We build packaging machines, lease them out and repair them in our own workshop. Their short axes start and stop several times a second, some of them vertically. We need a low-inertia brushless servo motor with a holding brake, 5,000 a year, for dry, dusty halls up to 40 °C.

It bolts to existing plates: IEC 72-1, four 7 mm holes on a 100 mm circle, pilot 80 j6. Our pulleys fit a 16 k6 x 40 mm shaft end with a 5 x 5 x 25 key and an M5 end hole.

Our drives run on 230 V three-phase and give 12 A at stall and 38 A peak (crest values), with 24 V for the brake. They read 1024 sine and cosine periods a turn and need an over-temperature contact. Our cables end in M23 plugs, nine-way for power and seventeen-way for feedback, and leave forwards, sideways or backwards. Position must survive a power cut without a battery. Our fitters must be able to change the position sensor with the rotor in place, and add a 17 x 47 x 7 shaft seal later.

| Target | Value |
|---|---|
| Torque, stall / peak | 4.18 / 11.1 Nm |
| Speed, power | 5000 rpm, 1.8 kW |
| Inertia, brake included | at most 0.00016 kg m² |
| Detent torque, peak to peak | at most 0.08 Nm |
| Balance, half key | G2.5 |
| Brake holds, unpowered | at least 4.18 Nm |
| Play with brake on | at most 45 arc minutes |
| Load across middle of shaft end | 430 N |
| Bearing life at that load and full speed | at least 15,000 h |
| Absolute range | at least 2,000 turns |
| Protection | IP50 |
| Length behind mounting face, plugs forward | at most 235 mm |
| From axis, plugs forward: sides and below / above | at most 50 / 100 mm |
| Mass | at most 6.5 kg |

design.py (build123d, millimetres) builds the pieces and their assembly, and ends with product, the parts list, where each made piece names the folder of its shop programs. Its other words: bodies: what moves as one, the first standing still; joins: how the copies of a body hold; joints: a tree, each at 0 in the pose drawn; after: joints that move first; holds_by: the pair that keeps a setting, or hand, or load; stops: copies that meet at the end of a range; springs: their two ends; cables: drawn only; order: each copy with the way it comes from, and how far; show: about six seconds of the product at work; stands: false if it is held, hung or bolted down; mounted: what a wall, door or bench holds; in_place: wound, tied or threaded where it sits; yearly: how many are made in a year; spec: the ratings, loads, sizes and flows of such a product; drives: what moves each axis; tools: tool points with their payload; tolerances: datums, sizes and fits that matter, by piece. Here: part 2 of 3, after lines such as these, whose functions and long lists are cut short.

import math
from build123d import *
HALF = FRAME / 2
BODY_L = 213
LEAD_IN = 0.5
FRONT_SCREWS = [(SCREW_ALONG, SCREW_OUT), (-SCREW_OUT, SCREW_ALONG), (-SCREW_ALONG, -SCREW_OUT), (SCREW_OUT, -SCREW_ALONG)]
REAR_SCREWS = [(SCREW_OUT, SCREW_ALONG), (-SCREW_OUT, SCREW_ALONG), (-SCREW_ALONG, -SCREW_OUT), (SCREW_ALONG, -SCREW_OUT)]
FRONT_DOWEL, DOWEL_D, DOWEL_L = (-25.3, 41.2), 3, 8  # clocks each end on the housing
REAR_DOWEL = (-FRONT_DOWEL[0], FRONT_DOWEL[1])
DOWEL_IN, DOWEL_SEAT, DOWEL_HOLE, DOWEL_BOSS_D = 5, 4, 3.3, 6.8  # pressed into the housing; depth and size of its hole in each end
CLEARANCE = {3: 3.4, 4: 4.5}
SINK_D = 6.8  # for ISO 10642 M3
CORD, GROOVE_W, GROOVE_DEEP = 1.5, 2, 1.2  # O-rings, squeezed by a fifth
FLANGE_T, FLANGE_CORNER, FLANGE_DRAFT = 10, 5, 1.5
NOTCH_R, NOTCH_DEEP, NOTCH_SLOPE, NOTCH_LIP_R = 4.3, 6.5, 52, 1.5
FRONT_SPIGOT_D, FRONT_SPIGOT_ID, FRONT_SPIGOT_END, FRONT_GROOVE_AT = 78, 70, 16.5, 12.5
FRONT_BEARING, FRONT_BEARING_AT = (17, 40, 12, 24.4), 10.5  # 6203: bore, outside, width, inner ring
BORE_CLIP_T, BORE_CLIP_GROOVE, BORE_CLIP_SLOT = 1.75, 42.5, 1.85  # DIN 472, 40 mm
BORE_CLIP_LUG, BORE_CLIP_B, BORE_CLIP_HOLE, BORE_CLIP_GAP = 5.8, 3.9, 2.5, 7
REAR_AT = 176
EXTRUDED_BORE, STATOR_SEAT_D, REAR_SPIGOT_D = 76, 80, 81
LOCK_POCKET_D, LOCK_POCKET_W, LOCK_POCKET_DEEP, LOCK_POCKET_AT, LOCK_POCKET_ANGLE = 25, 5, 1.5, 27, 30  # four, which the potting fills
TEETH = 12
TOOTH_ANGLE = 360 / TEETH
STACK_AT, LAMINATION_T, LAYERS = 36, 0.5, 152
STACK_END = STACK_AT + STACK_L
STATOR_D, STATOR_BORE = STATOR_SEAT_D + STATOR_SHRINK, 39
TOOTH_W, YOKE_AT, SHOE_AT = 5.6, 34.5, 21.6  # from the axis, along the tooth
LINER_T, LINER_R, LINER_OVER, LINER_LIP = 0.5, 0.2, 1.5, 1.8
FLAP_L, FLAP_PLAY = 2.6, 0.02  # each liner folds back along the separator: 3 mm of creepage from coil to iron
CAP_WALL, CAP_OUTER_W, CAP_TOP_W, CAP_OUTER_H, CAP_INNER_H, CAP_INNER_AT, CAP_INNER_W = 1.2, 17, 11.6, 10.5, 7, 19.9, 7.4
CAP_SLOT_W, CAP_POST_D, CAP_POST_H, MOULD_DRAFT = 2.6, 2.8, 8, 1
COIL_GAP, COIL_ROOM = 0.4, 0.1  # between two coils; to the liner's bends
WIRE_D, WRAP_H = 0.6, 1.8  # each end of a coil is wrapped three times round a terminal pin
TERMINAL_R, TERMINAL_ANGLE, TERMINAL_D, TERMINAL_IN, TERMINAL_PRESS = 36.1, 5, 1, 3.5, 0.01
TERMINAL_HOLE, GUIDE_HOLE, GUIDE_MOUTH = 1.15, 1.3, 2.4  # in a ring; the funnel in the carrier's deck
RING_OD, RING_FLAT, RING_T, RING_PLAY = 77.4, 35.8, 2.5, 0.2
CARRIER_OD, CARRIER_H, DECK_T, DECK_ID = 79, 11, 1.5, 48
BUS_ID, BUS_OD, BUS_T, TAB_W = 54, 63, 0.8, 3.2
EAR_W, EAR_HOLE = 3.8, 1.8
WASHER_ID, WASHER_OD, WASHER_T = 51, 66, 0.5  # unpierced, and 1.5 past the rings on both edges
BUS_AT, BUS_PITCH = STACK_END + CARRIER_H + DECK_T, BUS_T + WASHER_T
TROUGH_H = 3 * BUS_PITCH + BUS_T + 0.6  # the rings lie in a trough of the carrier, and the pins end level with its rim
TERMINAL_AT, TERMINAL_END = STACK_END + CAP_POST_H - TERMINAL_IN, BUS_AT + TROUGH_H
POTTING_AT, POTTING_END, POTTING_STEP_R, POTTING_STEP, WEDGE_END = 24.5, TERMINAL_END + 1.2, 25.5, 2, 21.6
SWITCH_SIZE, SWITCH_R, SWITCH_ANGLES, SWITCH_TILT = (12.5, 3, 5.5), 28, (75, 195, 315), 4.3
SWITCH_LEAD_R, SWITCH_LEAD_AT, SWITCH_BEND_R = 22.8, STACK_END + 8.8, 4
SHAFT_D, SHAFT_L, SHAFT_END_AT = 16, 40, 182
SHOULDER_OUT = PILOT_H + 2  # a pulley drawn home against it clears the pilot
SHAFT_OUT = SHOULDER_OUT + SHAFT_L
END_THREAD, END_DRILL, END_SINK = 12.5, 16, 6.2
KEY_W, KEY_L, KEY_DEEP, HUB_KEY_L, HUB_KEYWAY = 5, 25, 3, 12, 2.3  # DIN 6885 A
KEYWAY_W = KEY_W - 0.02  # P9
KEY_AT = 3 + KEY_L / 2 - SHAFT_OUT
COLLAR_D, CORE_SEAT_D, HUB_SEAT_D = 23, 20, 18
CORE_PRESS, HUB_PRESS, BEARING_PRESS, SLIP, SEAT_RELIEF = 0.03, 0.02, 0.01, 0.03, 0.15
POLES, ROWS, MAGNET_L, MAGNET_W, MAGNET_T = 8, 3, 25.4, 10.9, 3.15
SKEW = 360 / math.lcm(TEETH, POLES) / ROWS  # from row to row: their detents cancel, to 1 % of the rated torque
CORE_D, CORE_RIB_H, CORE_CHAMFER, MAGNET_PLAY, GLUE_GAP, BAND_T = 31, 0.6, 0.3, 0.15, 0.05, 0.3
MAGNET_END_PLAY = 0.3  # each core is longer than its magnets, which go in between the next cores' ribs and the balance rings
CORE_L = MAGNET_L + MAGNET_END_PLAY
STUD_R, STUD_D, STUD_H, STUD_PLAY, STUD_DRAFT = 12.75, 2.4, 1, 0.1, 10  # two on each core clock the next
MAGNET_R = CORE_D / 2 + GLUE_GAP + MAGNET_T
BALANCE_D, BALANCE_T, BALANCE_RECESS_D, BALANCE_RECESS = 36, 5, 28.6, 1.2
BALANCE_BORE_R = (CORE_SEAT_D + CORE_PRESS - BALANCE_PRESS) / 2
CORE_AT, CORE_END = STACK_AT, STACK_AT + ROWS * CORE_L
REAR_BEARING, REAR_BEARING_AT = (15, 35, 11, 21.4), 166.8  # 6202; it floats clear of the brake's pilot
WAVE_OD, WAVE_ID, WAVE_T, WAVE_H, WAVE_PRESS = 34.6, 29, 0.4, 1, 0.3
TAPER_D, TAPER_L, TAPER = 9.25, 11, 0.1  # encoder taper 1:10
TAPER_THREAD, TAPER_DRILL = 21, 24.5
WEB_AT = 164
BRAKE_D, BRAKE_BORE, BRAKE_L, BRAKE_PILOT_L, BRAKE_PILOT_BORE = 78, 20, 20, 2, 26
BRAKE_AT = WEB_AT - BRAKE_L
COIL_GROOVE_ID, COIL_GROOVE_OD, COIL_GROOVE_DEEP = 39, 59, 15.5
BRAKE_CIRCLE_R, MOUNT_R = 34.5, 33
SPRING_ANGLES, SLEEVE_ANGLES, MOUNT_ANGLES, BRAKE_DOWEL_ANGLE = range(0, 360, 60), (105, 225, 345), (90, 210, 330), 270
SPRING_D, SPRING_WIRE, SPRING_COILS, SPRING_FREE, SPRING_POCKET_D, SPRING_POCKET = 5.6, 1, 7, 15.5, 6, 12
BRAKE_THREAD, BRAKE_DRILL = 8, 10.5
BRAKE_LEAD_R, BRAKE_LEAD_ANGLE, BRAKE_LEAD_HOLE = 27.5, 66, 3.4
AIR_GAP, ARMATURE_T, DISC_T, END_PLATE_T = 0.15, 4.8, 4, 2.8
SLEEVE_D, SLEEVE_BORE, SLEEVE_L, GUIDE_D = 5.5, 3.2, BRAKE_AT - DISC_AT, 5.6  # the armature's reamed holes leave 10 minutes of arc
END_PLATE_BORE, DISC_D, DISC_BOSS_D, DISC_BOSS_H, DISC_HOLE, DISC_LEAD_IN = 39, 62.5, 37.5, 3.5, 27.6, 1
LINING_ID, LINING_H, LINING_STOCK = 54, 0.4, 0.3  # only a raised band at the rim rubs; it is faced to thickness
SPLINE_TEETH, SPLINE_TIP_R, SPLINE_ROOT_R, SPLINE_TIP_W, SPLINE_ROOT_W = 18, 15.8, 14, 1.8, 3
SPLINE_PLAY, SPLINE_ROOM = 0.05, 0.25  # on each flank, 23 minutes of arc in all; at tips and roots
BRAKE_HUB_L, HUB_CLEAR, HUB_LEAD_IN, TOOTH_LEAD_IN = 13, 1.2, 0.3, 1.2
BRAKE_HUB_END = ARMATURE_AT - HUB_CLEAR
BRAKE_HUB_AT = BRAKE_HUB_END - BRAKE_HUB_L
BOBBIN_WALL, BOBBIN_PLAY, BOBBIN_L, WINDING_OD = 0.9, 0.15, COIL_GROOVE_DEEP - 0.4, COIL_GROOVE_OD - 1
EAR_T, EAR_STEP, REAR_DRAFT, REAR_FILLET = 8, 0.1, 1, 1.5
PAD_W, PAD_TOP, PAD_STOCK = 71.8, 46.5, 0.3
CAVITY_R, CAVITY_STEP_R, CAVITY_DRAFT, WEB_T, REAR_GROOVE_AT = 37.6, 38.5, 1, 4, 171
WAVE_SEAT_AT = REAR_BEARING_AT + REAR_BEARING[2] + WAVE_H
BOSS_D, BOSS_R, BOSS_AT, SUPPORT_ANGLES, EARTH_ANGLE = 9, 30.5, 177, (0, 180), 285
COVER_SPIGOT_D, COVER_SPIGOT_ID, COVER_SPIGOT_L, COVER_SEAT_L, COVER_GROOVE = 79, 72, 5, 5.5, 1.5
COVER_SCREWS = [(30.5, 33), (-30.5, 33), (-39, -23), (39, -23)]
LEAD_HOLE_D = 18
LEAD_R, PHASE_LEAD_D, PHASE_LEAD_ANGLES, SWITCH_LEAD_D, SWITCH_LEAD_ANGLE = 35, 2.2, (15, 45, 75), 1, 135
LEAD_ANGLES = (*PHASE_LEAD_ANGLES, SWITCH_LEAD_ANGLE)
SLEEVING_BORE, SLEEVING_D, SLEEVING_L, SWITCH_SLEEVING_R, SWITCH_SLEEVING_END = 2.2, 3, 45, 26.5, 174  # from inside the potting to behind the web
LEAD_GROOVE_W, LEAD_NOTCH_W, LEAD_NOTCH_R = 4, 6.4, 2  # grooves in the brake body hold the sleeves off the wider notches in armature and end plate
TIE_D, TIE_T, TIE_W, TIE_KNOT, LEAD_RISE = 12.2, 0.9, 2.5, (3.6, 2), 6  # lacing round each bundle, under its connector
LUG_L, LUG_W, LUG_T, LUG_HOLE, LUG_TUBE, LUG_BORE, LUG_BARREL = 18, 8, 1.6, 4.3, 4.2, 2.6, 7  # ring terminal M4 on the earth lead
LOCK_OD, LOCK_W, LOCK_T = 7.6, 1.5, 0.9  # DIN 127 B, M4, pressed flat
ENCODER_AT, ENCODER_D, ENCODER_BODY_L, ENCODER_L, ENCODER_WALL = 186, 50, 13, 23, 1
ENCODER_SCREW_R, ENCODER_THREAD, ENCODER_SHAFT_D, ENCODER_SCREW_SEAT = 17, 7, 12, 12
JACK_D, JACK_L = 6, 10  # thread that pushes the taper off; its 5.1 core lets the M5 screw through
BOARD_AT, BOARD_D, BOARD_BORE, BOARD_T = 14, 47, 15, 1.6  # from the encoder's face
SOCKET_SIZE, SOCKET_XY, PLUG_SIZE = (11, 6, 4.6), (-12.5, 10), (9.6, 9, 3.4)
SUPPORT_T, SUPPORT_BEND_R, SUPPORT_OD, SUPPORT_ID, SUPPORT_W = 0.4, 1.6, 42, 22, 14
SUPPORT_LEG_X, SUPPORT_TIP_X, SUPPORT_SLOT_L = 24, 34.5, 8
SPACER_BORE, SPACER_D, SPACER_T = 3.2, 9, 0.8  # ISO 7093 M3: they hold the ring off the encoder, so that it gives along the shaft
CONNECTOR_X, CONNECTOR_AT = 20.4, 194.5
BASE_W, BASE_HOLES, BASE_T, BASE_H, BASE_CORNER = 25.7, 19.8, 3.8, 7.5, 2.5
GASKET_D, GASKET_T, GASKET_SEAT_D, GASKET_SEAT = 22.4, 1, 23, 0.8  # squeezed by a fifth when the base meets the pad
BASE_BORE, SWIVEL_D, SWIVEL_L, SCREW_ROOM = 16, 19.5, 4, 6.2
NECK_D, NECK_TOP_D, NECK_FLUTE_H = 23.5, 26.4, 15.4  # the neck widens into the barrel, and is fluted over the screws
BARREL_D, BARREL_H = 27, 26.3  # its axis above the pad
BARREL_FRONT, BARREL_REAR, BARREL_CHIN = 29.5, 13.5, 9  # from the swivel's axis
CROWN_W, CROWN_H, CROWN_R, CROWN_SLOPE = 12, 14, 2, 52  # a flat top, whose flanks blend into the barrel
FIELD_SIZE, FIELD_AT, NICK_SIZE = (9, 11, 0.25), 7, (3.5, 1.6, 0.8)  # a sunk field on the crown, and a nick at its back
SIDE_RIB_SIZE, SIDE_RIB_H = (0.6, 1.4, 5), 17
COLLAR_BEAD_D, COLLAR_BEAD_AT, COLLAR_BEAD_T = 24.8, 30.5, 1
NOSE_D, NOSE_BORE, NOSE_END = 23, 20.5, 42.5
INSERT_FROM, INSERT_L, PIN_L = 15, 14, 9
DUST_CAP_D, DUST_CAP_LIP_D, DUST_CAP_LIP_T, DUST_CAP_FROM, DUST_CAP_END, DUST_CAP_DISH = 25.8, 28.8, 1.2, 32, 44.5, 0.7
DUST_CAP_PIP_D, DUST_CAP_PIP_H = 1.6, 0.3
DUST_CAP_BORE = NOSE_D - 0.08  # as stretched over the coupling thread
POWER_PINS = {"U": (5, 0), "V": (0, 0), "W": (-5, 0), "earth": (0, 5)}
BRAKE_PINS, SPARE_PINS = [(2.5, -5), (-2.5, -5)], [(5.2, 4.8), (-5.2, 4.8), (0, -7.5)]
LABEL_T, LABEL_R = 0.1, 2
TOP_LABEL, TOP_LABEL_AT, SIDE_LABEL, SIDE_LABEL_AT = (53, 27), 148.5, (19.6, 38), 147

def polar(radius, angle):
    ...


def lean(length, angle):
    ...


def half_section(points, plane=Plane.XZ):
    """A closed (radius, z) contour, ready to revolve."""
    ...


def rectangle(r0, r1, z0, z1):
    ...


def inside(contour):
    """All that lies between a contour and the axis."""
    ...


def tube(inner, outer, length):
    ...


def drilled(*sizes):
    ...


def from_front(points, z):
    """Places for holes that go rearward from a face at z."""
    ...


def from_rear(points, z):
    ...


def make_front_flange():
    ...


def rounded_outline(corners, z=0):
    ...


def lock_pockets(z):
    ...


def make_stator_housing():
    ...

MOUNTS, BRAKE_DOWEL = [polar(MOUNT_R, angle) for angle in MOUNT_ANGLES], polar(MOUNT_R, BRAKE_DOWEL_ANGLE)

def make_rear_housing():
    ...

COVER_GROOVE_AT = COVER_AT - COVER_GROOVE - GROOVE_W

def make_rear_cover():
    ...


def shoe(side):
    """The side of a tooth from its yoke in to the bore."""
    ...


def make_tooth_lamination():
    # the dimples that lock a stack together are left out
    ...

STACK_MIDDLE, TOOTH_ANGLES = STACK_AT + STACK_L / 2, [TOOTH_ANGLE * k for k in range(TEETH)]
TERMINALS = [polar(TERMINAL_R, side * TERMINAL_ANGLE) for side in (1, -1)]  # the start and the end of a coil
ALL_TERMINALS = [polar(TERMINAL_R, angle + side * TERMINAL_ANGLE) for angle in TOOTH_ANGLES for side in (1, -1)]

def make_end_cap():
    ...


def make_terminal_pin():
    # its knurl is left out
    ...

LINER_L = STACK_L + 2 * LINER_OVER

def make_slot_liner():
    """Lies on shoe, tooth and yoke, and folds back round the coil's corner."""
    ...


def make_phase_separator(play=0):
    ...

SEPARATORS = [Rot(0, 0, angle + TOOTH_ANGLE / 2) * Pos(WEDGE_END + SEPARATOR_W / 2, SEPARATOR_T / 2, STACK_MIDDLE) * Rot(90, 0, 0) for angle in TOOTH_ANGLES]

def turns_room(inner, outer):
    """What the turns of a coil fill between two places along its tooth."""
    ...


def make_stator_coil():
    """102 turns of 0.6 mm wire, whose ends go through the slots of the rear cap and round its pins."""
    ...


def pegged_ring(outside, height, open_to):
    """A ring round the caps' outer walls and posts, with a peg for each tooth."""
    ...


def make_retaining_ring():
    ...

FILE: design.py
def make_connection_carrier():
    deck, draft = CARRIER_H + DECK_T, lean(TROUGH_H, MOULD_DRAFT)
    inner, outer, rim = WASHER_ID / 2 - RING_PLAY, TERMINAL_R + TAB_W / 2 + RING_PLAY, deck + TROUGH_H
    with BuildPart() as carrier:
        add(pegged_ring(CARRIER_OD, rim, CARRIER_H))
        revolve(inside([(DECK_ID / 2, CARRIER_H), (DECK_ID / 2, deck), (DECK_ID / 2 + draft, rim)]), Axis.Z, mode=Mode.SUBTRACT)
        revolve(half_section([(inner, deck), (outer, deck), (outer + draft, rim), (inner - draft, rim)]), Axis.Z, mode=Mode.SUBTRACT)
        with Locations(*from_rear(ALL_TERMINALS, CARRIER_H)):
            Cone(GUIDE_MOUTH / 2, GUIDE_HOLE / 2, DECK_T, align=(Align.CENTER, Align.CENTER, Align.MIN), mode=Mode.SUBTRACT)
        with BuildSketch(Plane.XY.offset(CARRIER_H)):  # for the sleeve of the switch leads
            with Locations(Location(polar(LEAD_R - 0.5, SWITCH_LEAD_ANGLE), SWITCH_LEAD_ANGLE)):
                SlotCenterToCenter(1, SLEEVING_D + 2 * RING_PLAY)
        extrude(amount=DECK_T, mode=Mode.SUBTRACT)
    return carrier.part


def bus_ring(tabs):
    """tabs: the radius, angle, width and hole of each."""
    root = BUS_OD / 2 - 1
    with BuildPart() as ring:
        with BuildSketch():
            Circle(BUS_OD / 2)
            Circle(BUS_ID / 2, mode=Mode.SUBTRACT)
            for radius, angle, width, hole in tabs:
                with Locations(Location(polar((radius + root) / 2, angle), angle)):
                    SlotCenterToCenter(radius - root, width)
                with Locations(polar(radius, angle)):
                    Circle(hole / 2, mode=Mode.SUBTRACT)
        extrude(amount=BUS_T)
    return ring.part


def make_phase_ring():
    """Joins the starts of every third coil, and takes a phase lead in its ear."""
    return bus_ring([*[(TERMINAL_R, angle + TERMINAL_ANGLE, TAB_W, TERMINAL_HOLE) for angle in TOOTH_ANGLES[::3]], (LEAD_R, PHASE_LEAD_ANGLES[1], EAR_W, EAR_HOLE)])


def make_star_ring():
    return bus_ring([(TERMINAL_R, angle - TERMINAL_ANGLE, TAB_W, TERMINAL_HOLE) for angle in TOOTH_ANGLES])


def make_insulating_washer():
    return tube(WASHER_ID, WASHER_OD, WASHER_T)


def make_thermal_switch():
    """In its insulating cap. The x axis is that of the round edge, which lies between two coils."""
    length, width, height = SWITCH_SIZE
    with BuildPart() as switch:
        with BuildSketch(Plane.YZ):
            Circle(width / 2)
            Rectangle(width, height - width / 2, align=(Align.CENTER, Align.MIN))
        extrude(amount=length / 2, both=True)
    return switch.part


def switch_place(angle):
    """Sunk into the valley between two rear end turns until it touches both."""
    along, across = polar(SWITCH_R, TOOTH_ANGLE / 2)
    reach = lean(along, TOOTH_ANGLE / 2) - COIL_GAP / 2 + SWITCH_SIZE[1] / 2 * SWITCH_R / along
    return Rot(0, 0, angle) * Pos(SWITCH_R, 0, STACK_END + LINER_OVER + math.sqrt(reach**2 - across**2)) * Rot(0, -SWITCH_TILT, 0)


def make_phase_lead_sleeve():
    return tube(SLEEVING_BORE, SLEEVING_D, SLEEVING_L)


def make_switch_lead_sleeve(bore=SLEEVING_BORE):
    """Holds both leads: outward along a valley between two coils, then rearward."""
    with BuildPart() as sleeve:
        with BuildLine(Plane.XZ):
            FilletPolyline((SWITCH_SLEEVING_R, 0), (LEAD_R, 0), (LEAD_R, SWITCH_SLEEVING_END - SWITCH_LEAD_AT), radius=SWITCH_BEND_R)
        with BuildSketch(Plane.YZ.offset(SWITCH_SLEEVING_R)):
            Circle(SLEEVING_D / 2)
            if bore:
                Circle(bore / 2, mode=Mode.SUBTRACT)
        sweep()
    return sleeve.part


FLIP = Rot(180, 0, 0)
PHASE_TURNS = [angle - PHASE_LEAD_ANGLES[1] for angle in PHASE_LEAD_ANGLES]
PHASE_RINGS_AT = [BUS_AT + BUS_PITCH * (k + 1) for k in range(3)]
WASHERS_AT = [z - WASHER_T for z in PHASE_RINGS_AT]
PHASE_SLEEVES = [Pos(*polar(LEAD_R, angle), z + BUS_T) for angle, z in zip(PHASE_LEAD_ANGLES, PHASE_RINGS_AT)]
SWITCH_LEADS = Location((0, 0, SWITCH_LEAD_AT), SWITCH_LEAD_ANGLE)
SWITCH_LEAD_TURN, SWITCH_LEAD_APART = 11, 0.55  # the leads leave their circle so many degrees before the sleeve, and enter it side by side


def switch_lead_room():
    """The wire that runs from the sleeve round the three switches and back."""
    mouth, bend = Vector(SWITCH_SLEEVING_R, SWITCH_LEAD_APART), Vector(*polar(SWITCH_LEAD_R, SWITCH_LEAD_TURN))
    with BuildPart() as wire:
        with BuildLine():
            arc = CenterArc((0, 0), SWITCH_LEAD_R, SWITCH_LEAD_TURN, 180 - SWITCH_LEAD_TURN)
            Spline(mouth, bend, tangents=[(-1, 0), arc % 0])
            mirror(about=Plane.XZ)
        with BuildSketch(Plane(mouth, z_dir=(1, 0, 0))):
            Circle(SWITCH_LEAD_D / 2 + 0.02)
        sweep()
    return wire.part


def wound_tooth_room():
    """What one tooth keeps free of resin: its turns, caps, pins and soldered wraps."""
    with BuildPart() as room:
        with Locations((0, 0, STACK_MIDDLE)):
            add(turns_room(SHOE_AT - 0.2, YOKE_AT + 0.2))
        with Locations(Pos(0, 0, STACK_AT) * FLIP, Pos(0, 0, STACK_END)):
            add(make_end_cap())
        with Locations(*from_rear(TERMINALS, TERMINAL_AT)):
            Cylinder(TERMINAL_HOLE / 2 + 0.1, TERMINAL_END - TERMINAL_AT + 0.1, align=(Align.CENTER, Align.CENTER, Align.MIN))
        with Locations(*from_rear(TERMINALS, STACK_END + CAP_POST_H - COIL_ROOM)):
            Cylinder(TERMINAL_D / 2 + WIRE_D + COIL_ROOM, WRAP_H + 3 * COIL_ROOM, align=(Align.CENTER, Align.CENTER, Align.MIN))
            Box(2 * CAP_WALL, 2 * WIRE_D, WRAP_H, align=(Align.MAX, Align.CENTER, Align.MIN))
    return room.part


def make_potting():
    """Heat-conducting epoxy, cast under vacuum round a mandrel: it embeds end turns, separators, switches and rings, and closes the slots."""
    # it also soaks the turns and fills the slots behind its wedges
    bore, front, seat, rear = STATOR_BORE / 2, FRONT_SPIGOT_D / 2, STATOR_SEAT_D / 2, REAR_SPIGOT_D / 2
    opening = [Vector(*corner).rotate(Axis.Z, -TOOTH_ANGLE / 2) for corner in shoe(1)[:1:-1]]
    wedge = [*[(corner.X, corner.Y) for corner in opening], (WEDGE_END, opening[-1].Y)]
    with BuildPart() as potting:
        revolve(half_section([(bore, STACK_AT), (bore, POTTING_AT + POTTING_STEP), (POTTING_STEP_R, POTTING_AT + POTTING_STEP), (POTTING_STEP_R + POTTING_STEP, POTTING_AT),
                              (front, POTTING_AT), (front, STACK_AT)]), Axis.Z)
        extrude(lock_pockets(LOCK_POCKET_AT), amount=LOCK_POCKET_W)
        revolve(rectangle(0, bore, POTTING_AT, STACK_AT), Axis.Z, mode=Mode.SUBTRACT)
        revolve(half_section([(bore, STACK_END), (seat, STACK_END), (seat, STACK_END + 1), (rear, STACK_END + 3), (rear, POTTING_END), (bore + 1, POTTING_END), (bore, POTTING_END - 1)]), Axis.Z)
        with BuildSketch(Plane.XY.offset(STACK_MIDDLE)):
            RegularPolygon(YOKE_AT + CAP_WALL / 2, TEETH, major_radius=False, rotation=TOOTH_ANGLE / 2)
        extrude(amount=LINER_L / 2, both=True, mode=Mode.SUBTRACT)
        with BuildSketch(Plane.XY.offset(STACK_MIDDLE)):
            with PolarLocations(0, TEETH, TOOTH_ANGLE / 2):
                Polygon(*wedge, *[(x, -y) for x, y in reversed(wedge)], align=None)
            Circle(bore + 0.05, mode=Mode.SUBTRACT)
        extrude(amount=LINER_L / 2 + 1, both=True)
        with PolarLocations(0, TEETH):
            add(wound_tooth_room(), mode=Mode.SUBTRACT)
        embedded = [(make_phase_separator(play=2 * FLAP_PLAY), SEPARATORS), (make_retaining_ring(), [Pos(0, 0, STACK_AT) * FLIP]),
                    (make_connection_carrier(), [Pos(0, 0, STACK_END)]), (make_star_ring(), [Pos(0, 0, BUS_AT)]),
                    (make_phase_ring(), [Location((0, 0, z), turn) for z, turn in zip(PHASE_RINGS_AT, PHASE_TURNS)]),
                    (make_insulating_washer(), [Pos(0, 0, z) for z in WASHERS_AT]), (make_thermal_switch(), [switch_place(angle) for angle in SWITCH_ANGLES]),
                    (switch_lead_room(), [SWITCH_LEADS]), (make_switch_lead_sleeve(bore=0), [SWITCH_LEADS]), (tube(0, SLEEVING_D, SLEEVING_L), PHASE_SLEEVES)]
        for piece, places in embedded:
            with Locations(*places):
                add(piece, mode=Mode.SUBTRACT)
    return potting.part


# ---------------------------------------------------------------- rotor
FRONT_SEAT_R, REAR_SEAT_R = (FRONT_BEARING[0] + BEARING_PRESS) / 2, (REAR_BEARING[0] + BEARING_PRESS) / 2
CORE_SEAT_R, HUB_SEAT_R = (CORE_SEAT_D + CORE_PRESS) / 2, (HUB_SEAT_D + HUB_PRESS) / 2
COLLAR_AT, CORE_SEAT_AT, CORE_SEAT_END = FRONT_BEARING_AT + FRONT_BEARING[2], CORE_AT - BALANCE_T, CORE_END + BALANCE_T
SHAFT_FRONT = [
    (SHAFT_D / 2 - 0.8, -SHAFT_OUT), (SHAFT_D / 2, 0.8 - SHAFT_OUT), (SHAFT_D / 2, -SHOULDER_OUT), (FRONT_SEAT_R, 0.6 - SHOULDER_OUT), (FRONT_SEAT_R, COLLAR_AT),
    (COLLAR_D / 2 - 0.3, COLLAR_AT), (COLLAR_D / 2, COLLAR_AT + 0.3), (COLLAR_D / 2, CORE_SEAT_AT)]
CORE_RELIEF_R, HUB_RELIEF_R = CORE_SEAT_R - SEAT_RELIEF, HUB_SEAT_R - SEAT_RELIEF
SHAFT_REAR = [
    (REAR_SEAT_R - LEAD_IN, SHAFT_END_AT), (REAR_SEAT_R, SHAFT_END_AT - LEAD_IN), (REAR_SEAT_R, REAR_BEARING_AT), (HUB_RELIEF_R - 0.2, REAR_BEARING_AT),
    (HUB_RELIEF_R, REAR_BEARING_AT - 0.2), (HUB_RELIEF_R, BRAKE_HUB_END + 1), (HUB_SEAT_R, BRAKE_HUB_END), (HUB_SEAT_R, BRAKE_HUB_AT), (CORE_RELIEF_R, BRAKE_HUB_AT),
    (CORE_RELIEF_R, CORE_SEAT_END + 1), (CORE_SEAT_R, CORE_SEAT_END), (CORE_SEAT_R, CORE_SEAT_AT), (COLLAR_D / 2, CORE_SEAT_AT)]
TAPER_BORE = [(TAPER_D / 2, SHAFT_END_AT), ((TAPER_D - TAPER * TAPER_L) / 2, SHAFT_END_AT - TAPER_L)]
KEYWAYS = [(KEY_AT, KEY_L, SHAFT_D), (BRAKE_HUB_AT + BRAKE_HUB_L / 2, HUB_KEY_L, HUB_SEAT_D)]  # middle, length, seat


def key_place(at, seat):
    return Plane(origin=(0, KEY_DEEP - seat / 2, at), x_dir=(0, 0, 1), z_dir=(0, -1, 0))


def make_shaft():
    with BuildPart() as shaft:
        revolve(inside(SHAFT_FRONT + SHAFT_REAR[-2::-1]), Axis.Z)
        revolve(inside(TAPER_BORE), Axis.Z, mode=Mode.SUBTRACT)
        with Locations(*from_front([(0, 0)], -SHAFT_OUT)):
            add(drilled(5, END_THREAD, END_DRILL, END_SINK), mode=Mode.SUBTRACT)
        with Locations((0, 0, SHAFT_END_AT)):
            add(drilled(5, TAPER_THREAD, TAPER_DRILL), mode=Mode.SUBTRACT)
        for at, length, seat in KEYWAYS:
            with BuildSketch(key_place(at, seat)):
                SlotOverall(length, KEYWAY_W)
            extrude(amount=KEY_W, mode=Mode.SUBTRACT)
    return shaft.part


def make_key(length):
    with BuildPart() as key:
        with BuildSketch():
            SlotOverall(length, KEY_W)
        extrude(amount=KEY_W)
        chamfer(key.edges().group_by(Axis.Z)[0] + key.edges().group_by(Axis.Z)[-1], 0.3)
    return key.part


def keyway(bore):
    with BuildSketch() as sketch:
        Rectangle(KEY_W + SLIP, bore / 2 + HUB_KEYWAY, align=(Align.CENTER, Align.MAX))
    return sketch.sketch


def core_outline(z=0):
    """Round, with a rib between each two magnets."""
    with BuildSketch(Plane.XY.offset(z)) as outline:
        Circle(CORE_D / 2 + CORE_RIB_H)
        with PolarLocations(CORE_D / 2, POLES):
            Rectangle(MAGNET_T, MAGNET_W + MAGNET_PLAY, mode=Mode.SUBTRACT)
        Circle(CORE_D / 2)
    return outline.sketch


def studs(z, angle, play):
    """Two opposite cones that stand on z."""
    foot, height = (STUD_D + play) / 2, STUD_H + play
    with BuildPart() as pair:
        with Locations((0, 0, z)), PolarLocations(STUD_R, 2, angle):
            Cone(foot, foot - lean(height, STUD_DRAFT), height, align=(Align.CENTER, Align.CENTER, Align.MIN))
    return pair.part


def make_rotor_core():
    """Carries one row of magnets. Its studs are turned against its sockets by the skew, so the next core fits only that much further round."""
    with BuildPart() as core:
        extrude(core_outline(), amount=CORE_L)
        with Locations(*from_front([(0, 0)], 0)):
            CounterSinkHole(CORE_SEAT_D / 2, CORE_SEAT_D / 2 + CORE_CHAMFER, CORE_L, 90)
        add(studs(0, 0, STUD_PLAY), mode=Mode.SUBTRACT)
        add(studs(CORE_L, SKEW, 0))
    return core.part


BALANCE_OUTSIDE = [(BALANCE_D / 2 - CORE_CHAMFER, 0), (BALANCE_D / 2, CORE_CHAMFER), (BALANCE_D / 2, BALANCE_T)]
BALANCE_BORE = [(BALANCE_RECESS_D / 2, 0), (BALANCE_RECESS_D / 2, BALANCE_RECESS), (BALANCE_BORE_R + CORE_CHAMFER, BALANCE_RECESS),
                (BALANCE_BORE_R, BALANCE_RECESS + CORE_CHAMFER), (BALANCE_BORE_R, BALANCE_T - CORE_CHAMFER), (BALANCE_BORE_R + CORE_CHAMFER, BALANCE_T)]


def make_balance_ring():
    """Stops the magnets and clears the last core's studs. Its rim is drilled when the rotor is balanced: a hole 3 x 4 takes off 3.8 g mm."""
    # the holes differ from rotor to rotor and are left out
    with BuildPart() as ring:
        revolve(half_section(BALANCE_OUTSIDE + BALANCE_BORE[::-1]), Axis.Z)
    return ring.part


def make_magnet():
    """An arc with parallel sides, which lie between two ribs of the core."""
    with BuildPart() as magnet:
        with BuildSketch():
            Circle(MAGNET_R)
            Circle(MAGNET_R - MAGNET_T, mode=Mode.SUBTRACT)
            Rectangle(2 * MAGNET_R, MAGNET_W, align=(Align.MIN, Align.CENTER), mode=Mode.INTERSECT)
        extrude(amount=MAGNET_L)
        chamfer(magnet.edges().filter_by(GeomType.CIRCLE).group_by(SortBy.RADIUS)[0], 0.3)
    return magnet.part


def make_rotor_band():
    return tube(2 * MAGNET_R, 2 * (MAGNET_R + BAND_T), ROWS * CORE_L)


def make_inner_ring(bore, outside, width, ring):
    with BuildPart() as inner:
        revolve(rectangle(bore / 2, ring / 2, 0, width), Axis.Z)
        chamfer(inner.edges().filter_by(GeomType.CIRCLE).group_by(SortBy.RADIUS)[0], 0.5)
    return inner.part


def make_outer_ring(bore, outside, width, ring):
    """The outer ring with its two seals, which lie below its faces."""
    lip, seal, rim = ring / 2 + 0.25, outside / 2 - 2.8, outside / 2
    side = [(lip, 0.4), (seal, 0.4), (seal, 0), (rim - 0.5, 0), (rim, 0.5)]
    with BuildPart() as outer:
        revolve(half_section(side + [(r, width - z) for r, z in reversed(side)]), Axis.Z)
    return outer.part


def make_bore_circlip():
    outer = BORE_CLIP_GROOVE / 2
    reach = outer - BORE_CLIP_LUG + BORE_CLIP_HOLE
    turn = math.degrees(math.asin((BORE_CLIP_GAP / 2 + BORE_CLIP_HOLE) / reach))
    with BuildPart() as ring:
        with BuildSketch() as flat:
            Circle(outer + BORE_CLIP_B)
            with Locations((0, -0.2 * BORE_CLIP_B)):
                Circle(outer - 0.8 * BORE_CLIP_B, mode=Mode.SUBTRACT)
            with Locations(Rot(0, 0, turn) * Pos(-BORE_CLIP_GAP / 4, -outer)):
                Rectangle(2 * BORE_CLIP_HOLE + BORE_CLIP_GAP / 2, 2 * BORE_CLIP_LUG)
            mirror(about=Plane.YZ)
            Circle(outer, mode=Mode.INTERSECT)
            Rectangle(BORE_CLIP_GAP, 2 * outer, align=(Align.CENTER, Align.MAX), mode=Mode.SUBTRACT)
            fillet(flat.vertices(), 0.2 * BORE_CLIP_B)
            with Locations(polar(reach, turn - 90), polar(reach, -turn - 90)):
                Circle(BORE_CLIP_HOLE / 2, mode=Mode.SUBTRACT)
        extrude(amount=BORE_CLIP_T)
    return ring.part


def make_wave_washer():
    # 3 high when free, and drawn only a little into its seat
    wave = (WAVE_H + WAVE_PRESS - WAVE_T) / 2
    rims = [Edge.make_spline([(*polar(d / 2, a), wave + polar(wave, 3 * a)[0]) for a in range(0, 360, 10)], periodic=True) for d in (WAVE_ID, WAVE_OD)]
    with BuildPart() as washer:
        extrude(Face.make_surface_from_curves(*rims), amount=WAVE_T, dir=(0, 0, 1))
    return washer.part


# ---------------------------------------------------------------- brake
BRAKE_PILOT_R = (REAR_BEARING[1] - SLIP) / 2
BRAKE_BACK = [(BRAKE_PILOT_R - LEAD_IN, BRAKE_L + BRAKE_PILOT_L), (BRAKE_PILOT_R, BRAKE_L + BRAKE_PILOT_L - LEAD_IN), (BRAKE_PILOT_R, BRAKE_L),
              (BRAKE_D / 2 - LEAD_IN, BRAKE_L), (BRAKE_D / 2, BRAKE_L - LEAD_IN)]
BRAKE_RECESS = [(BRAKE_PILOT_BORE / 2, BRAKE_L + BRAKE_PILOT_L), (BRAKE_PILOT_BORE / 2, BRAKE_L), (BRAKE_BORE / 2, BRAKE_L)]  # clears the bearing's inner ring


def on_brake_circle(angles):
    return [polar(BRAKE_CIRCLE_R, angle) for angle in angles]


def lead_ways(width):
    """Open to the rim, one for each sleeve."""
    with BuildSketch() as ways:
        for angle in LEAD_ANGLES:
            with Locations(Location(polar(LEAD_R + width, angle), angle)):
                SlotCenterToCenter(2 * width, width)
    return ways.sketch


def brake_plate(bore):
    """The blank of the armature or the end plate."""
    with BuildSketch() as plate:
        Circle(BRAKE_D / 2)
        add(lead_ways(LEAD_NOTCH_W), mode=Mode.SUBTRACT)
        fillet([v for v in plate.vertices() if math.hypot(v.X, v.Y) > BRAKE_D / 2 - 0.01 and abs(v.Y) > 0.01], LEAD_NOTCH_R)
        Circle(bore / 2, mode=Mode.SUBTRACT)
    return plate.sketch


def make_brake_body():
    with BuildPart() as body:
        revolve(half_section([(BRAKE_BORE / 2, 0), *BRAKE_RECESS[::-1], *BRAKE_BACK, (BRAKE_D / 2, 0)]), Axis.Z)
        revolve(rectangle(COIL_GROOVE_ID / 2, COIL_GROOVE_OD / 2, 0, COIL_GROOVE_DEEP), Axis.Z, mode=Mode.SUBTRACT)
        extrude(lead_ways(LEAD_GROOVE_W), amount=BRAKE_L, mode=Mode.SUBTRACT)
        with Locations(*on_brake_circle(SPRING_ANGLES)):
            Hole(SPRING_POCKET_D / 2, SPRING_POCKET)
        with Locations(*from_front(on_brake_circle(SLEEVE_ANGLES), 0)):
            add(drilled(3, BRAKE_THREAD, BRAKE_DRILL), mode=Mode.SUBTRACT)
        with Locations(*from_rear(MOUNTS, BRAKE_L)):
            add(drilled(4, BRAKE_THREAD, BRAKE_DRILL), mode=Mode.SUBTRACT)
        with Locations((*BRAKE_DOWEL, BRAKE_L)):
            add(drilled(DOWEL_D - 0.02, 0, DOWEL_IN + 1), mode=Mode.SUBTRACT)
        with Locations(polar(BRAKE_LEAD_R, BRAKE_LEAD_ANGLE)):
            Hole(BRAKE_LEAD_HOLE / 2)
    return body.part


BOBBIN_ID, BOBBIN_OD = COIL_GROOVE_ID + 2 * BOBBIN_PLAY, COIL_GROOVE_OD - 2 * BOBBIN_PLAY
BOBBIN_TUBE_R, BOBBIN_LEAN = BOBBIN_ID / 2 + BOBBIN_WALL + 0.1, 0.1


def make_bobbin():
    side = [(BOBBIN_OD / 2, 0), (BOBBIN_OD / 2, BOBBIN_WALL - BOBBIN_LEAN), (BOBBIN_TUBE_R, BOBBIN_WALL + BOBBIN_LEAN)]
    with BuildPart() as bobbin:
        revolve(half_section([(BOBBIN_ID / 2, 0), *side, *[(r, BOBBIN_L - z) for r, z in reversed(side)], (BOBBIN_ID / 2 + lean(BOBBIN_L, 0.6), BOBBIN_L)]), Axis.Z)
        with BuildSketch(Plane.XY.offset(BOBBIN_L)):  # the leads leave here
            with Locations((BRAKE_LEAD_R - BRAKE_LEAD_HOLE / 2, 0)):
                Rectangle(2 * BRAKE_LEAD_HOLE, BRAKE_LEAD_HOLE, align=(Align.MIN, Align.CENTER))
        extrude(amount=-BOBBIN_WALL - BOBBIN_LEAN, mode=Mode.SUBTRACT)
    return bobbin.part


def make_brake_coil():
    return tube(2 * BOBBIN_TUBE_R, WINDING_OD, BOBBIN_L - 2 * (BOBBIN_WALL + BOBBIN_LEAN))


def make_brake_spring():
    return tube(SPRING_D - 2 * SPRING_WIRE, SPRING_D, SPRING_POCKET + AIR_GAP)


def make_armature():
    with BuildPart() as armature:
        extrude(brake_plate(BRAKE_BORE), amount=ARMATURE_T)
        with Locations(*on_brake_circle(SLEEVE_ANGLES)):
            Hole(GUIDE_D / 2)
    return armature.part


def make_end_plate():
    with BuildPart() as plate:
        extrude(brake_plate(END_PLATE_BORE), amount=END_PLATE_T)
        with Locations(*from_front(on_brake_circle(SLEEVE_ANGLES), 0)):
            CounterSinkHole(CLEARANCE[3] / 2, SINK_D / 2, END_PLATE_T, 90)
    return plate.part


def make_brake_sleeve():
    return tube(SLEEVE_BORE, SLEEVE_D, SLEEVE_L)


def spline(z, play=0, room=0):
    """The toothed outline of the hub, or with play and room that of the hole in the disc."""
    wider = play - room * (SPLINE_ROOT_W - SPLINE_TIP_W) / 2 / (SPLINE_TIP_R - SPLINE_ROOT_R)
    flank = [(SPLINE_ROOT_R + room, SPLINE_ROOT_W / 2 + wider), (SPLINE_TIP_R + room, SPLINE_TIP_W / 2 + wider)]
    tooth = [(r, -w) for r, w in flank] + flank[::-1]
    with BuildSketch(Plane.XY.offset(z)) as sketch:
        Polygon(*[Vector(p).rotate(Axis.Z, 360 / SPLINE_TEETH * k + 90) for k in range(SPLINE_TEETH) for p in tooth], align=None)
    return sketch.sketch


TOOTH_CHAMFER = [(SPLINE_ROOT_R - 0.2, BRAKE_HUB_L), (SPLINE_TIP_R + 0.2, BRAKE_HUB_L - TOOTH_LEAD_IN)]


def make_brake_hub():
    with BuildPart() as hub:
        extrude(spline(0), amount=BRAKE_HUB_L)
        revolve(half_section([*TOOTH_CHAMFER, (TOOTH_CHAMFER[1][0], BRAKE_HUB_L)]), Axis.Z, mode=Mode.SUBTRACT)
        with Locations(*from_front([(0, 0)], 0)):
            CounterSinkHole(HUB_SEAT_D / 2, HUB_SEAT_D / 2 + HUB_LEAD_IN, BRAKE_HUB_L, 90)
        extrude(keyway(HUB_SEAT_D), amount=BRAKE_HUB_L, mode=Mode.SUBTRACT)
    return hub.part


def disc_moulding():
    front, rear, band, hole = -LINING_STOCK, DISC_T + LINING_STOCK, LINING_ID / 2, DISC_HOLE / 2
    with BuildPart() as disc:
        revolve(half_section([(hole, DISC_LEAD_IN - DISC_BOSS_H), (SPLINE_TIP_R - 0.3, -DISC_BOSS_H), (DISC_BOSS_D / 2 - 0.1, -DISC_BOSS_H), (DISC_BOSS_D / 2, LINING_H), (band - 0.2, LINING_H),
                              (band, front), (DISC_D / 2 - 0.1, front), (DISC_D / 2, rear), (band, rear), (band - 0.2, DISC_T - LINING_H), (hole - 0.1, DISC_T - LINING_H)]), Axis.Z)
    return disc.part


def make_friction_disc():
    with BuildPart() as disc:
        add(disc_moulding())
        extrude(spline(-DISC_BOSS_H, SPLINE_PLAY, SPLINE_ROOM), amount=DISC_BOSS_H + DISC_T, mode=Mode.SUBTRACT)
        for face, stock in ((0, -LINING_STOCK), (DISC_T, LINING_STOCK)):
            revolve(rectangle(LINING_ID / 2 - 1, DISC_D, face, face + 2 * stock), Axis.Z, mode=Mode.SUBTRACT)
    return disc.part


# ---------------------------------------------------------------- encoder, built from its front face
ENCODER_SCREWS = [polar(ENCODER_SCREW_R, 90), polar(ENCODER_SCREW_R, 270)]


def make_encoder_body():
    rim, bore = ENCODER_D / 2, ENCODER_SHAFT_D / 2 + 0.05
    with BuildPart() as body:
        revolve(half_section([(bore, 0), (rim - 0.5, 0), (rim, 0.5), (rim, ENCODER_BODY_L), (rim - ENCODER_WALL, ENCODER_BODY_L), (rim - ENCODER_WALL, BOARD_AT),
                              (rim - 3, BOARD_AT), (rim - 3, 9.5), (bore, 9.5)]), Axis.Z)
        with Locations(*from_front(ENCODER_SCREWS, 0)):
            add(drilled(3, ENCODER_THREAD, ENCODER_THREAD + 1), mode=Mode.SUBTRACT)
    return body.part


def make_encoder_shaft():
    """Taper shaft with the code disc."""
    mouth, journal, length = SHAFT_END_AT - ENCODER_AT, ENCODER_SHAFT_D / 2, TAPER_L - 1.5
    with BuildPart() as shaft:
        revolve(half_section([(2.65, mouth - length), ((TAPER_D - TAPER * length) / 2, mouth - length), ((TAPER_D + TAPER * 2) / 2, mouth + 2), (journal + 1, mouth + 2), (journal + 1, -0.1),
                              (journal, -0.1), (journal, 9.6), (journal + 2, 9.6), (journal + 2, 11), (20, 11), (20, 12), (journal, 12), (journal, BOARD_AT + 2),
                              (4.5, BOARD_AT + 2), (4.5, ENCODER_SCREW_SEAT), (JACK_D / 2, ENCODER_SCREW_SEAT),
                              (JACK_D / 2, ENCODER_SCREW_SEAT - JACK_L), (2.65, ENCODER_SCREW_SEAT - JACK_L)]), Axis.Z)
    return shaft.part


def make_encoder_board():
    """Ring-shaped board with its scanner, chips, turn counter and eight-way socket."""
    with BuildPart() as board:
        add(tube(BOARD_BORE, BOARD_D, BOARD_T))
        with Locations((16, 0, 0)):
            Box(7, 7, 1.2, align=(Align.CENTER, Align.CENTER, Align.MAX))
        with Locations((0, 0, BOARD_T)):
            with Locations((13, 8), (0, 16), (-14, -6)):
                Box(7, 7, 1.4, align=(Align.CENTER, Align.CENTER, Align.MIN))
            with Locations(*[polar(15.5, angle) for angle in (255, 295, 335)]):
                Cylinder(4.8, 4, align=(Align.CENTER, Align.CENTER, Align.MIN))
            with Locations(SOCKET_XY):
                Box(*SOCKET_SIZE, align=(Align.CENTER, Align.CENTER, Align.MIN))
        with BuildSketch(Plane.XZ.offset(-SOCKET_XY[1] + SOCKET_SIZE[1] / 2 - 1)):
            with Locations((SOCKET_XY[0], BOARD_T + SOCKET_SIZE[2] / 2)):
                Rectangle(PLUG_SIZE[0] - 0.04, PLUG_SIZE[2])
        extrude(amount=1 - SOCKET_SIZE[1], mode=Mode.SUBTRACT)
    return board.part


def make_encoder_cap():
    rim = ENCODER_D / 2
    with BuildPart() as cap:
        revolve(half_section([(rim - ENCODER_WALL, ENCODER_BODY_L), (rim, ENCODER_BODY_L), (rim, ENCODER_L - 1), (rim - 1, ENCODER_L), (5, ENCODER_L),
                              (5, ENCODER_L - ENCODER_WALL), (rim - ENCODER_WALL, ENCODER_L - ENCODER_WALL)]), Axis.Z)
        with Locations((SOCKET_XY[0], SOCKET_XY[1], BOARD_AT + BOARD_T)):  # window for the plug
            Box(SOCKET_SIZE[0] + 1, rim, ENCODER_L, align=(Align.CENTER, Align.MIN, Align.MIN), mode=Mode.SUBTRACT)
    return cap.part


def make_encoder_plug():
    with BuildPart() as plug:
        Box(*PLUG_SIZE, align=(Align.CENTER, Align.MIN, Align.CENTER))
    return plug.part


SUPPORT_DROP = ENCODER_AT - SPACER_T - BOSS_AT

def make_torque_support():
    """Spring sheet: a ring before the encoder's face and two legs with slotted feet. z = 0 is the underside of the feet."""
    t, r, x = SUPPORT_T, SUPPORT_BEND_R, SUPPORT_LEG_X
    leg = [(SUPPORT_TIP_X, 0, 0), (SUPPORT_TIP_X, t, 0), (x, t, r), (x, SUPPORT_DROP, r + t), (0, SUPPORT_DROP, 0), (0, SUPPORT_DROP - t, 0), (x - t, SUPPORT_DROP - t, r), (x - t, 0, r + t)]
    with BuildPart() as support:
        extrude(Plane.XZ * rounded_outline(leg), amount=SUPPORT_W / 2, both=True)
        mirror(about=Plane.YZ)
        with BuildSketch(Plane.XY.offset(SUPPORT_DROP - t)):
            Circle(SUPPORT_OD / 2)
        extrude(amount=t)
        with BuildSketch():
            Circle(SUPPORT_ID / 2)
            with Locations(*ENCODER_SCREWS):
                Circle(CLEARANCE[3] / 2)
            with Locations((BOSS_R, 0), (-BOSS_R, 0)):
                SlotOverall(SUPPORT_SLOT_L, CLEARANCE[3], rotation=90)
        extrude(amount=SUPPORT_DROP, mode=Mode.SUBTRACT)
    return support.part


def make_spacer_washer():
    return tube(SPACER_BORE, SPACER_D, SPACER_T)


def make_earth_terminal():
    end = LUG_L - LUG_W / 2
    with BuildPart() as lug:
        with BuildSketch():
            Circle(LUG_W / 2)
            Rectangle(LUG_W / 2, LUG_W, align=(Align.MIN, Align.CENTER))
            Circle(LUG_HOLE / 2, mode=Mode.SUBTRACT)
        extrude(amount=LUG_T)
        with BuildSketch(Plane.YZ.offset(LUG_W / 2)):  # the flat palm opens into the tube
            with Locations((0, LUG_T / 2)):
                RectangleRounded(LUG_W, LUG_T, 0.2 * LUG_T)
        with BuildSketch(Plane.YZ.offset(end - LUG_BARREL)):
            with Locations((0, LUG_TUBE / 2)):
                RectangleRounded(LUG_TUBE, LUG_TUBE, LUG_TUBE / 2 - 0.02)
        loft()
        with BuildSketch(Plane.YZ.offset(end - LUG_BARREL)):
            with Locations((0, LUG_TUBE / 2)):
                Circle(LUG_TUBE / 2)
                Circle(LUG_BORE / 2, mode=Mode.SUBTRACT)
        extrude(amount=LUG_BARREL)
    return lug.part


def make_lock_washer():
    with BuildPart() as washer:
        add(tube(LOCK_OD - 2 * LOCK_W, LOCK_OD, LOCK_T))
        with Locations(Location((LOCK_OD / 2, 0, LOCK_T / 2), (30, 0, 0))):  # the slanting split
            Box(LOCK_OD / 2, 0.3, 4 * LOCK_T, mode=Mode.SUBTRACT)
    return washer.part


def make_cable_tie():
    with BuildPart() as tie:
        with BuildSketch():
            Circle(TIE_D / 2 + TIE_T)
            with Locations((0, -TIE_D / 2)):
                Rectangle(*TIE_KNOT, align=(Align.CENTER, Align.MAX))
            Circle(TIE_D / 2, mode=Mode.SUBTRACT)
        extrude(amount=-TIE_W)
    return tie.part


# ---------------------------------------------------------------- connectors, built on the pad with z up and the nose toward -y
def across_barrel(ahead):
    return Plane(origin=(0, -ahead, BARREL_H), x_dir=(1, 0, 0), z_dir=(0, -1, 0))


def make_connector_gasket():
    return tube(LEAD_HOLE_D, GASKET_D, GASKET_T)


def make_connector_base():
    with BuildPart() as base:
        with BuildSketch():
            RectangleRounded(BASE_W, BASE_W, BASE_CORNER)
        extrude(amount=BASE_H)
        chamfer(base.edges().group_by(Axis.Z)[-1], 0.8)
        with Locations((0, 0, BASE_H)):
            Cylinder(SWIVEL_D / 2, SWIVEL_L, align=(Align.CENTER, Align.CENTER, Align.MIN))
        with BuildSketch(Plane.XY.offset(BASE_T)):
            with PolarLocations(BASE_HOLES / math.sqrt(2) + SCREW_ROOM / 2, 4, 45):
                SlotCenterToCenter(SCREW_ROOM, SCREW_ROOM)
        extrude(amount=BASE_H, mode=Mode.SUBTRACT)
        with GridLocations(BASE_HOLES, BASE_HOLES, 2, 2):
            Hole(1.6)
        Hole(BASE_BORE / 2)
    return base.part


def make_connector_elbow():
    foot = BASE_H + 0.05
    with BuildPart() as neck:
        revolve(inside([(NECK_D / 2, foot), (NECK_TOP_D / 2, BARREL_H)]), Axis.Z)
        with BuildSketch():
            with GridLocations(BASE_HOLES, BASE_HOLES, 2, 2):
                Circle(SCREW_ROOM / 2)
        extrude(amount=NECK_FLUTE_H, mode=Mode.SUBTRACT)
    with BuildPart() as elbow:
        with BuildSketch(across_barrel(-BARREL_REAR)) as crown:
            with Locations((0, CROWN_H)):
                Trapezoid(CROWN_W + 2 * lean(CROWN_H / 2, 90 - CROWN_SLOPE), CROWN_H / 2, CROWN_SLOPE, align=(Align.CENTER, Align.MAX))
            fillet(crown.vertices().group_by(Axis.Y)[-1], CROWN_R)
            Circle(BARREL_D / 2)
        extrude(amount=BARREL_FRONT + BARREL_REAR)
        with BuildSketch(Plane.XY.offset(foot)):  # the back is round, like the neck
            SlotCenterPoint((0, -BARREL_FRONT), (0, BARREL_REAR - BARREL_D / 2 - 0.2), BARREL_D + 0.4)
        extrude(amount=2 * BARREL_H, mode=Mode.INTERSECT)
        add(neck.part)
        extrude(half_section([(-BARREL_CHIN - 9, BARREL_H - 8), (-BARREL_CHIN, foot + 1), (0, foot + 1), (0, BARREL_H - 8)], Plane.YZ), amount=CROWN_W / 2, both=True)
        with BuildSketch(across_barrel(BARREL_FRONT)):
            Circle(NOSE_D / 2)
        extrude(amount=NOSE_END - BARREL_FRONT)
        with BuildSketch(across_barrel(COLLAR_BEAD_AT)):
            Circle(COLLAR_BEAD_D / 2)
        extrude(amount=COLLAR_BEAD_T)
        for size, behind in ((FIELD_SIZE, -FIELD_AT), (NICK_SIZE, BARREL_REAR - NICK_SIZE[1] / 2)):
            with Locations((0, behind, BARREL_H + CROWN_H)):
                Box(size[0], size[1], 2 * size[2], mode=Mode.SUBTRACT)
        with Locations((0, 0, SIDE_RIB_H)):
            Box(NECK_TOP_D - 1 + 2 * SIDE_RIB_SIZE[0], *SIDE_RIB_SIZE[1:])
        with BuildSketch(across_barrel(NOSE_END)):
            Circle(NOSE_BORE / 2)
        extrude(amount=-NOSE_END, mode=Mode.SUBTRACT)
        with Locations((0, 0, BARREL_H)):
            Sphere(NOSE_BORE / 2 - 0.1, mode=Mode.SUBTRACT)
        revolve(inside([(SWIVEL_D / 2 + 0.02, 0), (SWIVEL_D / 2 + 0.02, foot + SWIVEL_L), (BASE_BORE / 2 + 1, foot + SWIVEL_L), (BASE_BORE / 2 + 1, BARREL_H)]), Axis.Z, mode=Mode.SUBTRACT)
    return elbow.part


def contact_insert(pins):
    with BuildPart() as insert:
        with BuildSketch(across_barrel(INSERT_FROM)):
            Circle(NOSE_BORE / 2)
        extrude(amount=INSERT_L)
        with BuildSketch(across_barrel(INSERT_FROM + INSERT_L)):
            for spot, d in pins:
                with Locations(spot):
                    Circle(d / 2)
        extrude(amount=PIN_L)
    return insert.part


def make_power_insert():
    return contact_insert([(spot, 2) for spot in POWER_PINS.values()] + [(spot, 1) for spot in BRAKE_PINS + SPARE_PINS])


def make_feedback_insert():
    return contact_insert([(polar(7, 360 / 11 * k + 90), 1) for k in range(11)] + [(polar(3.6, 72 * k + 90), 1) for k in range(5)] + [((0, 0), 1)])


def make_dust_cap():
    length, rim, lip = DUST_CAP_END - DUST_CAP_FROM, DUST_CAP_D / 2, DUST_CAP_LIP_D / 2
    with BuildPart() as cap:
        revolve(half_section([(0, NOSE_END - DUST_CAP_FROM), (DUST_CAP_BORE / 2, NOSE_END - DUST_CAP_FROM), (DUST_CAP_BORE / 2, 0), (rim - 0.3, 0), (rim, 0.3), (rim, length - DUST_CAP_LIP_T - 4),
                              (lip, length - DUST_CAP_LIP_T), (lip, length - 0.4), (lip - 0.4, length), (lip - 1.3, length), (lip - 2, length - DUST_CAP_DISH), (0, length - DUST_CAP_DISH)]), Axis.Z)
        with Locations((0, 0, length - DUST_CAP_DISH)):
            Cylinder(DUST_CAP_PIP_D / 2, 2 * DUST_CAP_PIP_H)
    return cap.part


# ---------------------------------------------------------------- standard parts
def make_o_ring(bore):
    with BuildPart() as ring:
        Torus((bore + CORD) / 2, CORD / 2)
    return ring.part


def make_dowel():
    with BuildPart() as dowel:
        Cylinder(DOWEL_D / 2, DOWEL_L, align=(Align.CENTER, Align.CENTER, Align.MIN))
        chamfer(dowel.edges().filter_by(GeomType.CIRCLE), 0.3)
    return dowel.part


def make_cap_screw(d, length):
    """ISO 4762."""
    head, key = {3: (5.5, 2.5), 4: (7, 3), 5: (8.5, 4)}[d]
    with BuildPart() as screw:
        revolve(inside([(0.39 * d, -length), (d / 2, 0.12 * d - length), (d / 2, 0), (head / 2, 0), (head / 2, 0.9 * d), (0.45 * head, d)]), Axis.Z)
        with BuildSketch(Plane.XY.offset(d)):
            RegularPolygon(key / 2, 6, major_radius=False)
        extrude(amount=-0.55 * d, mode=Mode.SUBTRACT)
    return screw.part


def make_button_screw(length):
    """ISO 7380, M3."""
    with BuildPart() as screw:
        with BuildSketch(Plane.XZ):
            with BuildLine():
                Polyline((1.2, 1.65), (0, 1.65), (0, -length), (1.2, -length), (1.5, 0.3 - length), (1.5, 0), (2.85, 0), (2.85, 0.3))
                RadiusArc((2.85, 0.3), (1.2, 1.65), -3.2)
            make_face()
        revolve(axis=Axis.Z)
        with BuildSketch(Plane.XY.offset(1.65)):
            RegularPolygon(1, 6, major_radius=False)
        extrude(amount=-1.1, mode=Mode.SUBTRACT)
    return screw.part


def make_countersunk_screw(length):
    """ISO 10642, M3."""
    with BuildPart() as screw:
        revolve(inside([(1.2, -length), (1.5, 0.3 - length), (1.5, -1.86), (3.36, 0)]), Axis.Z)
        with BuildSketch():
            RegularPolygon(1, 6, major_radius=False)
        extrude(amount=-1.3, mode=Mode.SUBTRACT)
    return screw.part


def make_label(width, length):
    with BuildPart() as label:
        with BuildSketch():
            RectangleRounded(width, length, LABEL_R)
        extrude(amount=LABEL_T)
    return label.part


# ---------------------------------------------------------------- assembly
AXIS_H = HALF + LABEL_T
MOTOR = Location(Plane(origin=(0, 0, AXIS_H), x_dir=(-1, 0, 0), z_dir=(0, 1, 0)))
POWER, FEEDBACK = (Pos(-side * CONNECTOR_X, CONNECTOR_AT, AXIS_H + PAD_TOP) for side in (1, -1))
EARTH_TURN = EARTH_ANGLE + 100
PLUG_AT = (SOCKET_XY[0], SOCKET_XY[1] - SOCKET_SIZE[1] / 2 + 1, ENCODER_AT + BOARD_AT + BOARD_T + SOCKET_SIZE[2] / 2)


def at(z, angle=0, xy=(0, 0)):
    return MOTOR * Pos(*xy, z) * Rot(0, 0, angle)


def pole_angle(row, k=0):
    return 360 / POLES * k + SKEW * (row - 1)


if __name__ == "__main__":
    lamination, end_cap, liner, coil, magnet = make_tooth_lamination(), make_end_cap(), make_slot_liner(), make_stator_coil(), make_magnet()
    pin, separator, switch, lead_sleeve = make_terminal_pin(), make_phase_separator(), make_thermal_switch(), make_phase_lead_sleeve()
    core, balance_ring = make_rotor_core(), make_balance_ring()
    phase_ring, washer, spring, sleeve = make_phase_ring(), make_insulating_washer(), make_brake_spring(), make_brake_sleeve()
    gasket, base, elbow, dust_cap = make_connector_gasket(), make_connector_base(), make_connector_elbow(), make_dust_cap()
    body_screw, mount_screw, support_screw, connector_screw = make_cap_screw(4, 16), make_cap_screw(4, 10), make_button_screw(6), make_cap_screw(3, 8)
    plate_screw, cover_screw, dowel, side_label = make_countersunk_screw(16), make_countersunk_screw(10), make_dowel(), make_label(*SIDE_LABEL)
    assembly = Compound(children=[
        at(0) * make_front_flange(),  # Front flange-1
        at(FLANGE_T) * make_stator_housing(),  # Stator housing-1
        at(0) * make_rear_housing(),  # Rear housing-1
        at(0) * make_rear_cover(),  # Rear cover-1
        *[at(NOTCH_DEEP, 0, xy) * FLIP * body_screw for xy in FRONT_SCREWS],  # Body screw
        *[at(REAR_AT + EAR_T, 0, xy) * body_screw for xy in REAR_SCREWS],  # Body screw
        *[at(BODY_L, 0, xy) * cover_screw for xy in COVER_SCREWS],  # Cover screw
        *[at(z, 0, xy) * dowel for z, xy in ((FLANGE_T + DOWEL_IN - DOWEL_L, FRONT_DOWEL), (REAR_AT - DOWEL_IN, REAR_DOWEL), (WEB_AT - DOWEL_IN, BRAKE_DOWEL))],  # Dowel
        at(FRONT_GROOVE_AT + GROOVE_W / 2) * make_o_ring(FRONT_SPIGOT_D - 2 * CORD),  # Flange O-ring-1
        at(REAR_GROOVE_AT + GROOVE_W / 2) * make_o_ring(REAR_SPIGOT_D - 2 * CORD),  # Housing O-ring-1
        at(COVER_GROOVE_AT + GROOVE_W / 2) * make_o_ring(COVER_SPIGOT_D - 2 * CORD),  # Cover O-ring-1
        *[at(STACK_AT + LAMINATION_T * k, angle) * lamination for angle in TOOTH_ANGLES for k in range(LAYERS)],  # Tooth lamination
        *[place * end_cap for angle in TOOTH_ANGLES for place in (at(STACK_AT, angle) * FLIP, at(STACK_END, angle))],  # End cap
        *[at(TERMINAL_AT, 0, xy) * pin for xy in ALL_TERMINALS],  # Terminal pin
        *[place * liner for angle in TOOTH_ANGLES for place in (at(STACK_MIDDLE, angle), at(STACK_MIDDLE, angle) * FLIP)],  # Slot liner
        *[at(STACK_MIDDLE, angle) * coil for angle in TOOTH_ANGLES],  # Stator coil
        *[MOTOR * place * separator for place in SEPARATORS],  # Phase separator
        at(STACK_AT) * FLIP * make_retaining_ring(),  # Retaining ring-1
        at(STACK_END) * make_connection_carrier(),  # Connection carrier-1
        at(BUS_AT) * make_star_ring(),  # Star ring-1
        *[at(z, angle) * phase_ring for z, angle in zip(PHASE_RINGS_AT, PHASE_TURNS)],  # Phase ring
        *[at(z) * washer for z in WASHERS_AT],  # Insulating washer
        *[MOTOR * switch_place(angle) * switch for angle in SWITCH_ANGLES],  # Thermal switch
        at(0) * make_potting(),  # Potting-1
        at(0) * make_shaft(),  # Shaft-1
        MOTOR * key_place(KEY_AT, SHAFT_D).location * make_key(KEY_L),  # Key-1
        MOTOR * key_place(KEYWAYS[1][0], HUB_SEAT_D).location * make_key(HUB_KEY_L),  # Hub key-1
        *[place * balance_ring for place in (at(CORE_AT) * FLIP, at(CORE_END))],  # Balance ring
        *[at(CORE_AT + CORE_L * row, pole_angle(row)) * core for row in range(ROWS)],  # Rotor core
        *[at(CORE_AT + CORE_L * row + MAGNET_END_PLAY / 2, pole_angle(row, k)) * magnet for row in range(ROWS) for k in range(POLES)],  # Magnet
        at(STACK_AT) * make_rotor_band(),  # Rotor band-1
        at(FRONT_BEARING_AT) * make_inner_ring(*FRONT_BEARING),  # Front bearing inner-1
        at(FRONT_BEARING_AT) * make_outer_ring(*FRONT_BEARING),  # Front bearing outer-1
        at(FRONT_BEARING_AT - BORE_CLIP_T) * make_bore_circlip(),  # Bore circlip-1
        at(REAR_BEARING_AT) * make_inner_ring(*REAR_BEARING),  # Rear bearing inner-1
        at(REAR_BEARING_AT) * make_outer_ring(*REAR_BEARING),  # Rear bearing outer-1
        at(WAVE_SEAT_AT - WAVE_H) * make_wave_washer(),  # Wave washer-1
        at(BRAKE_HUB_AT) * make_brake_hub(),  # Brake hub-1
        at(BRAKE_AT) * make_brake_body(),  # Brake body-1
        at(BRAKE_AT + COIL_GROOVE_DEEP - BOBBIN_L, BRAKE_LEAD_ANGLE) * make_bobbin(),  # Bobbin-1
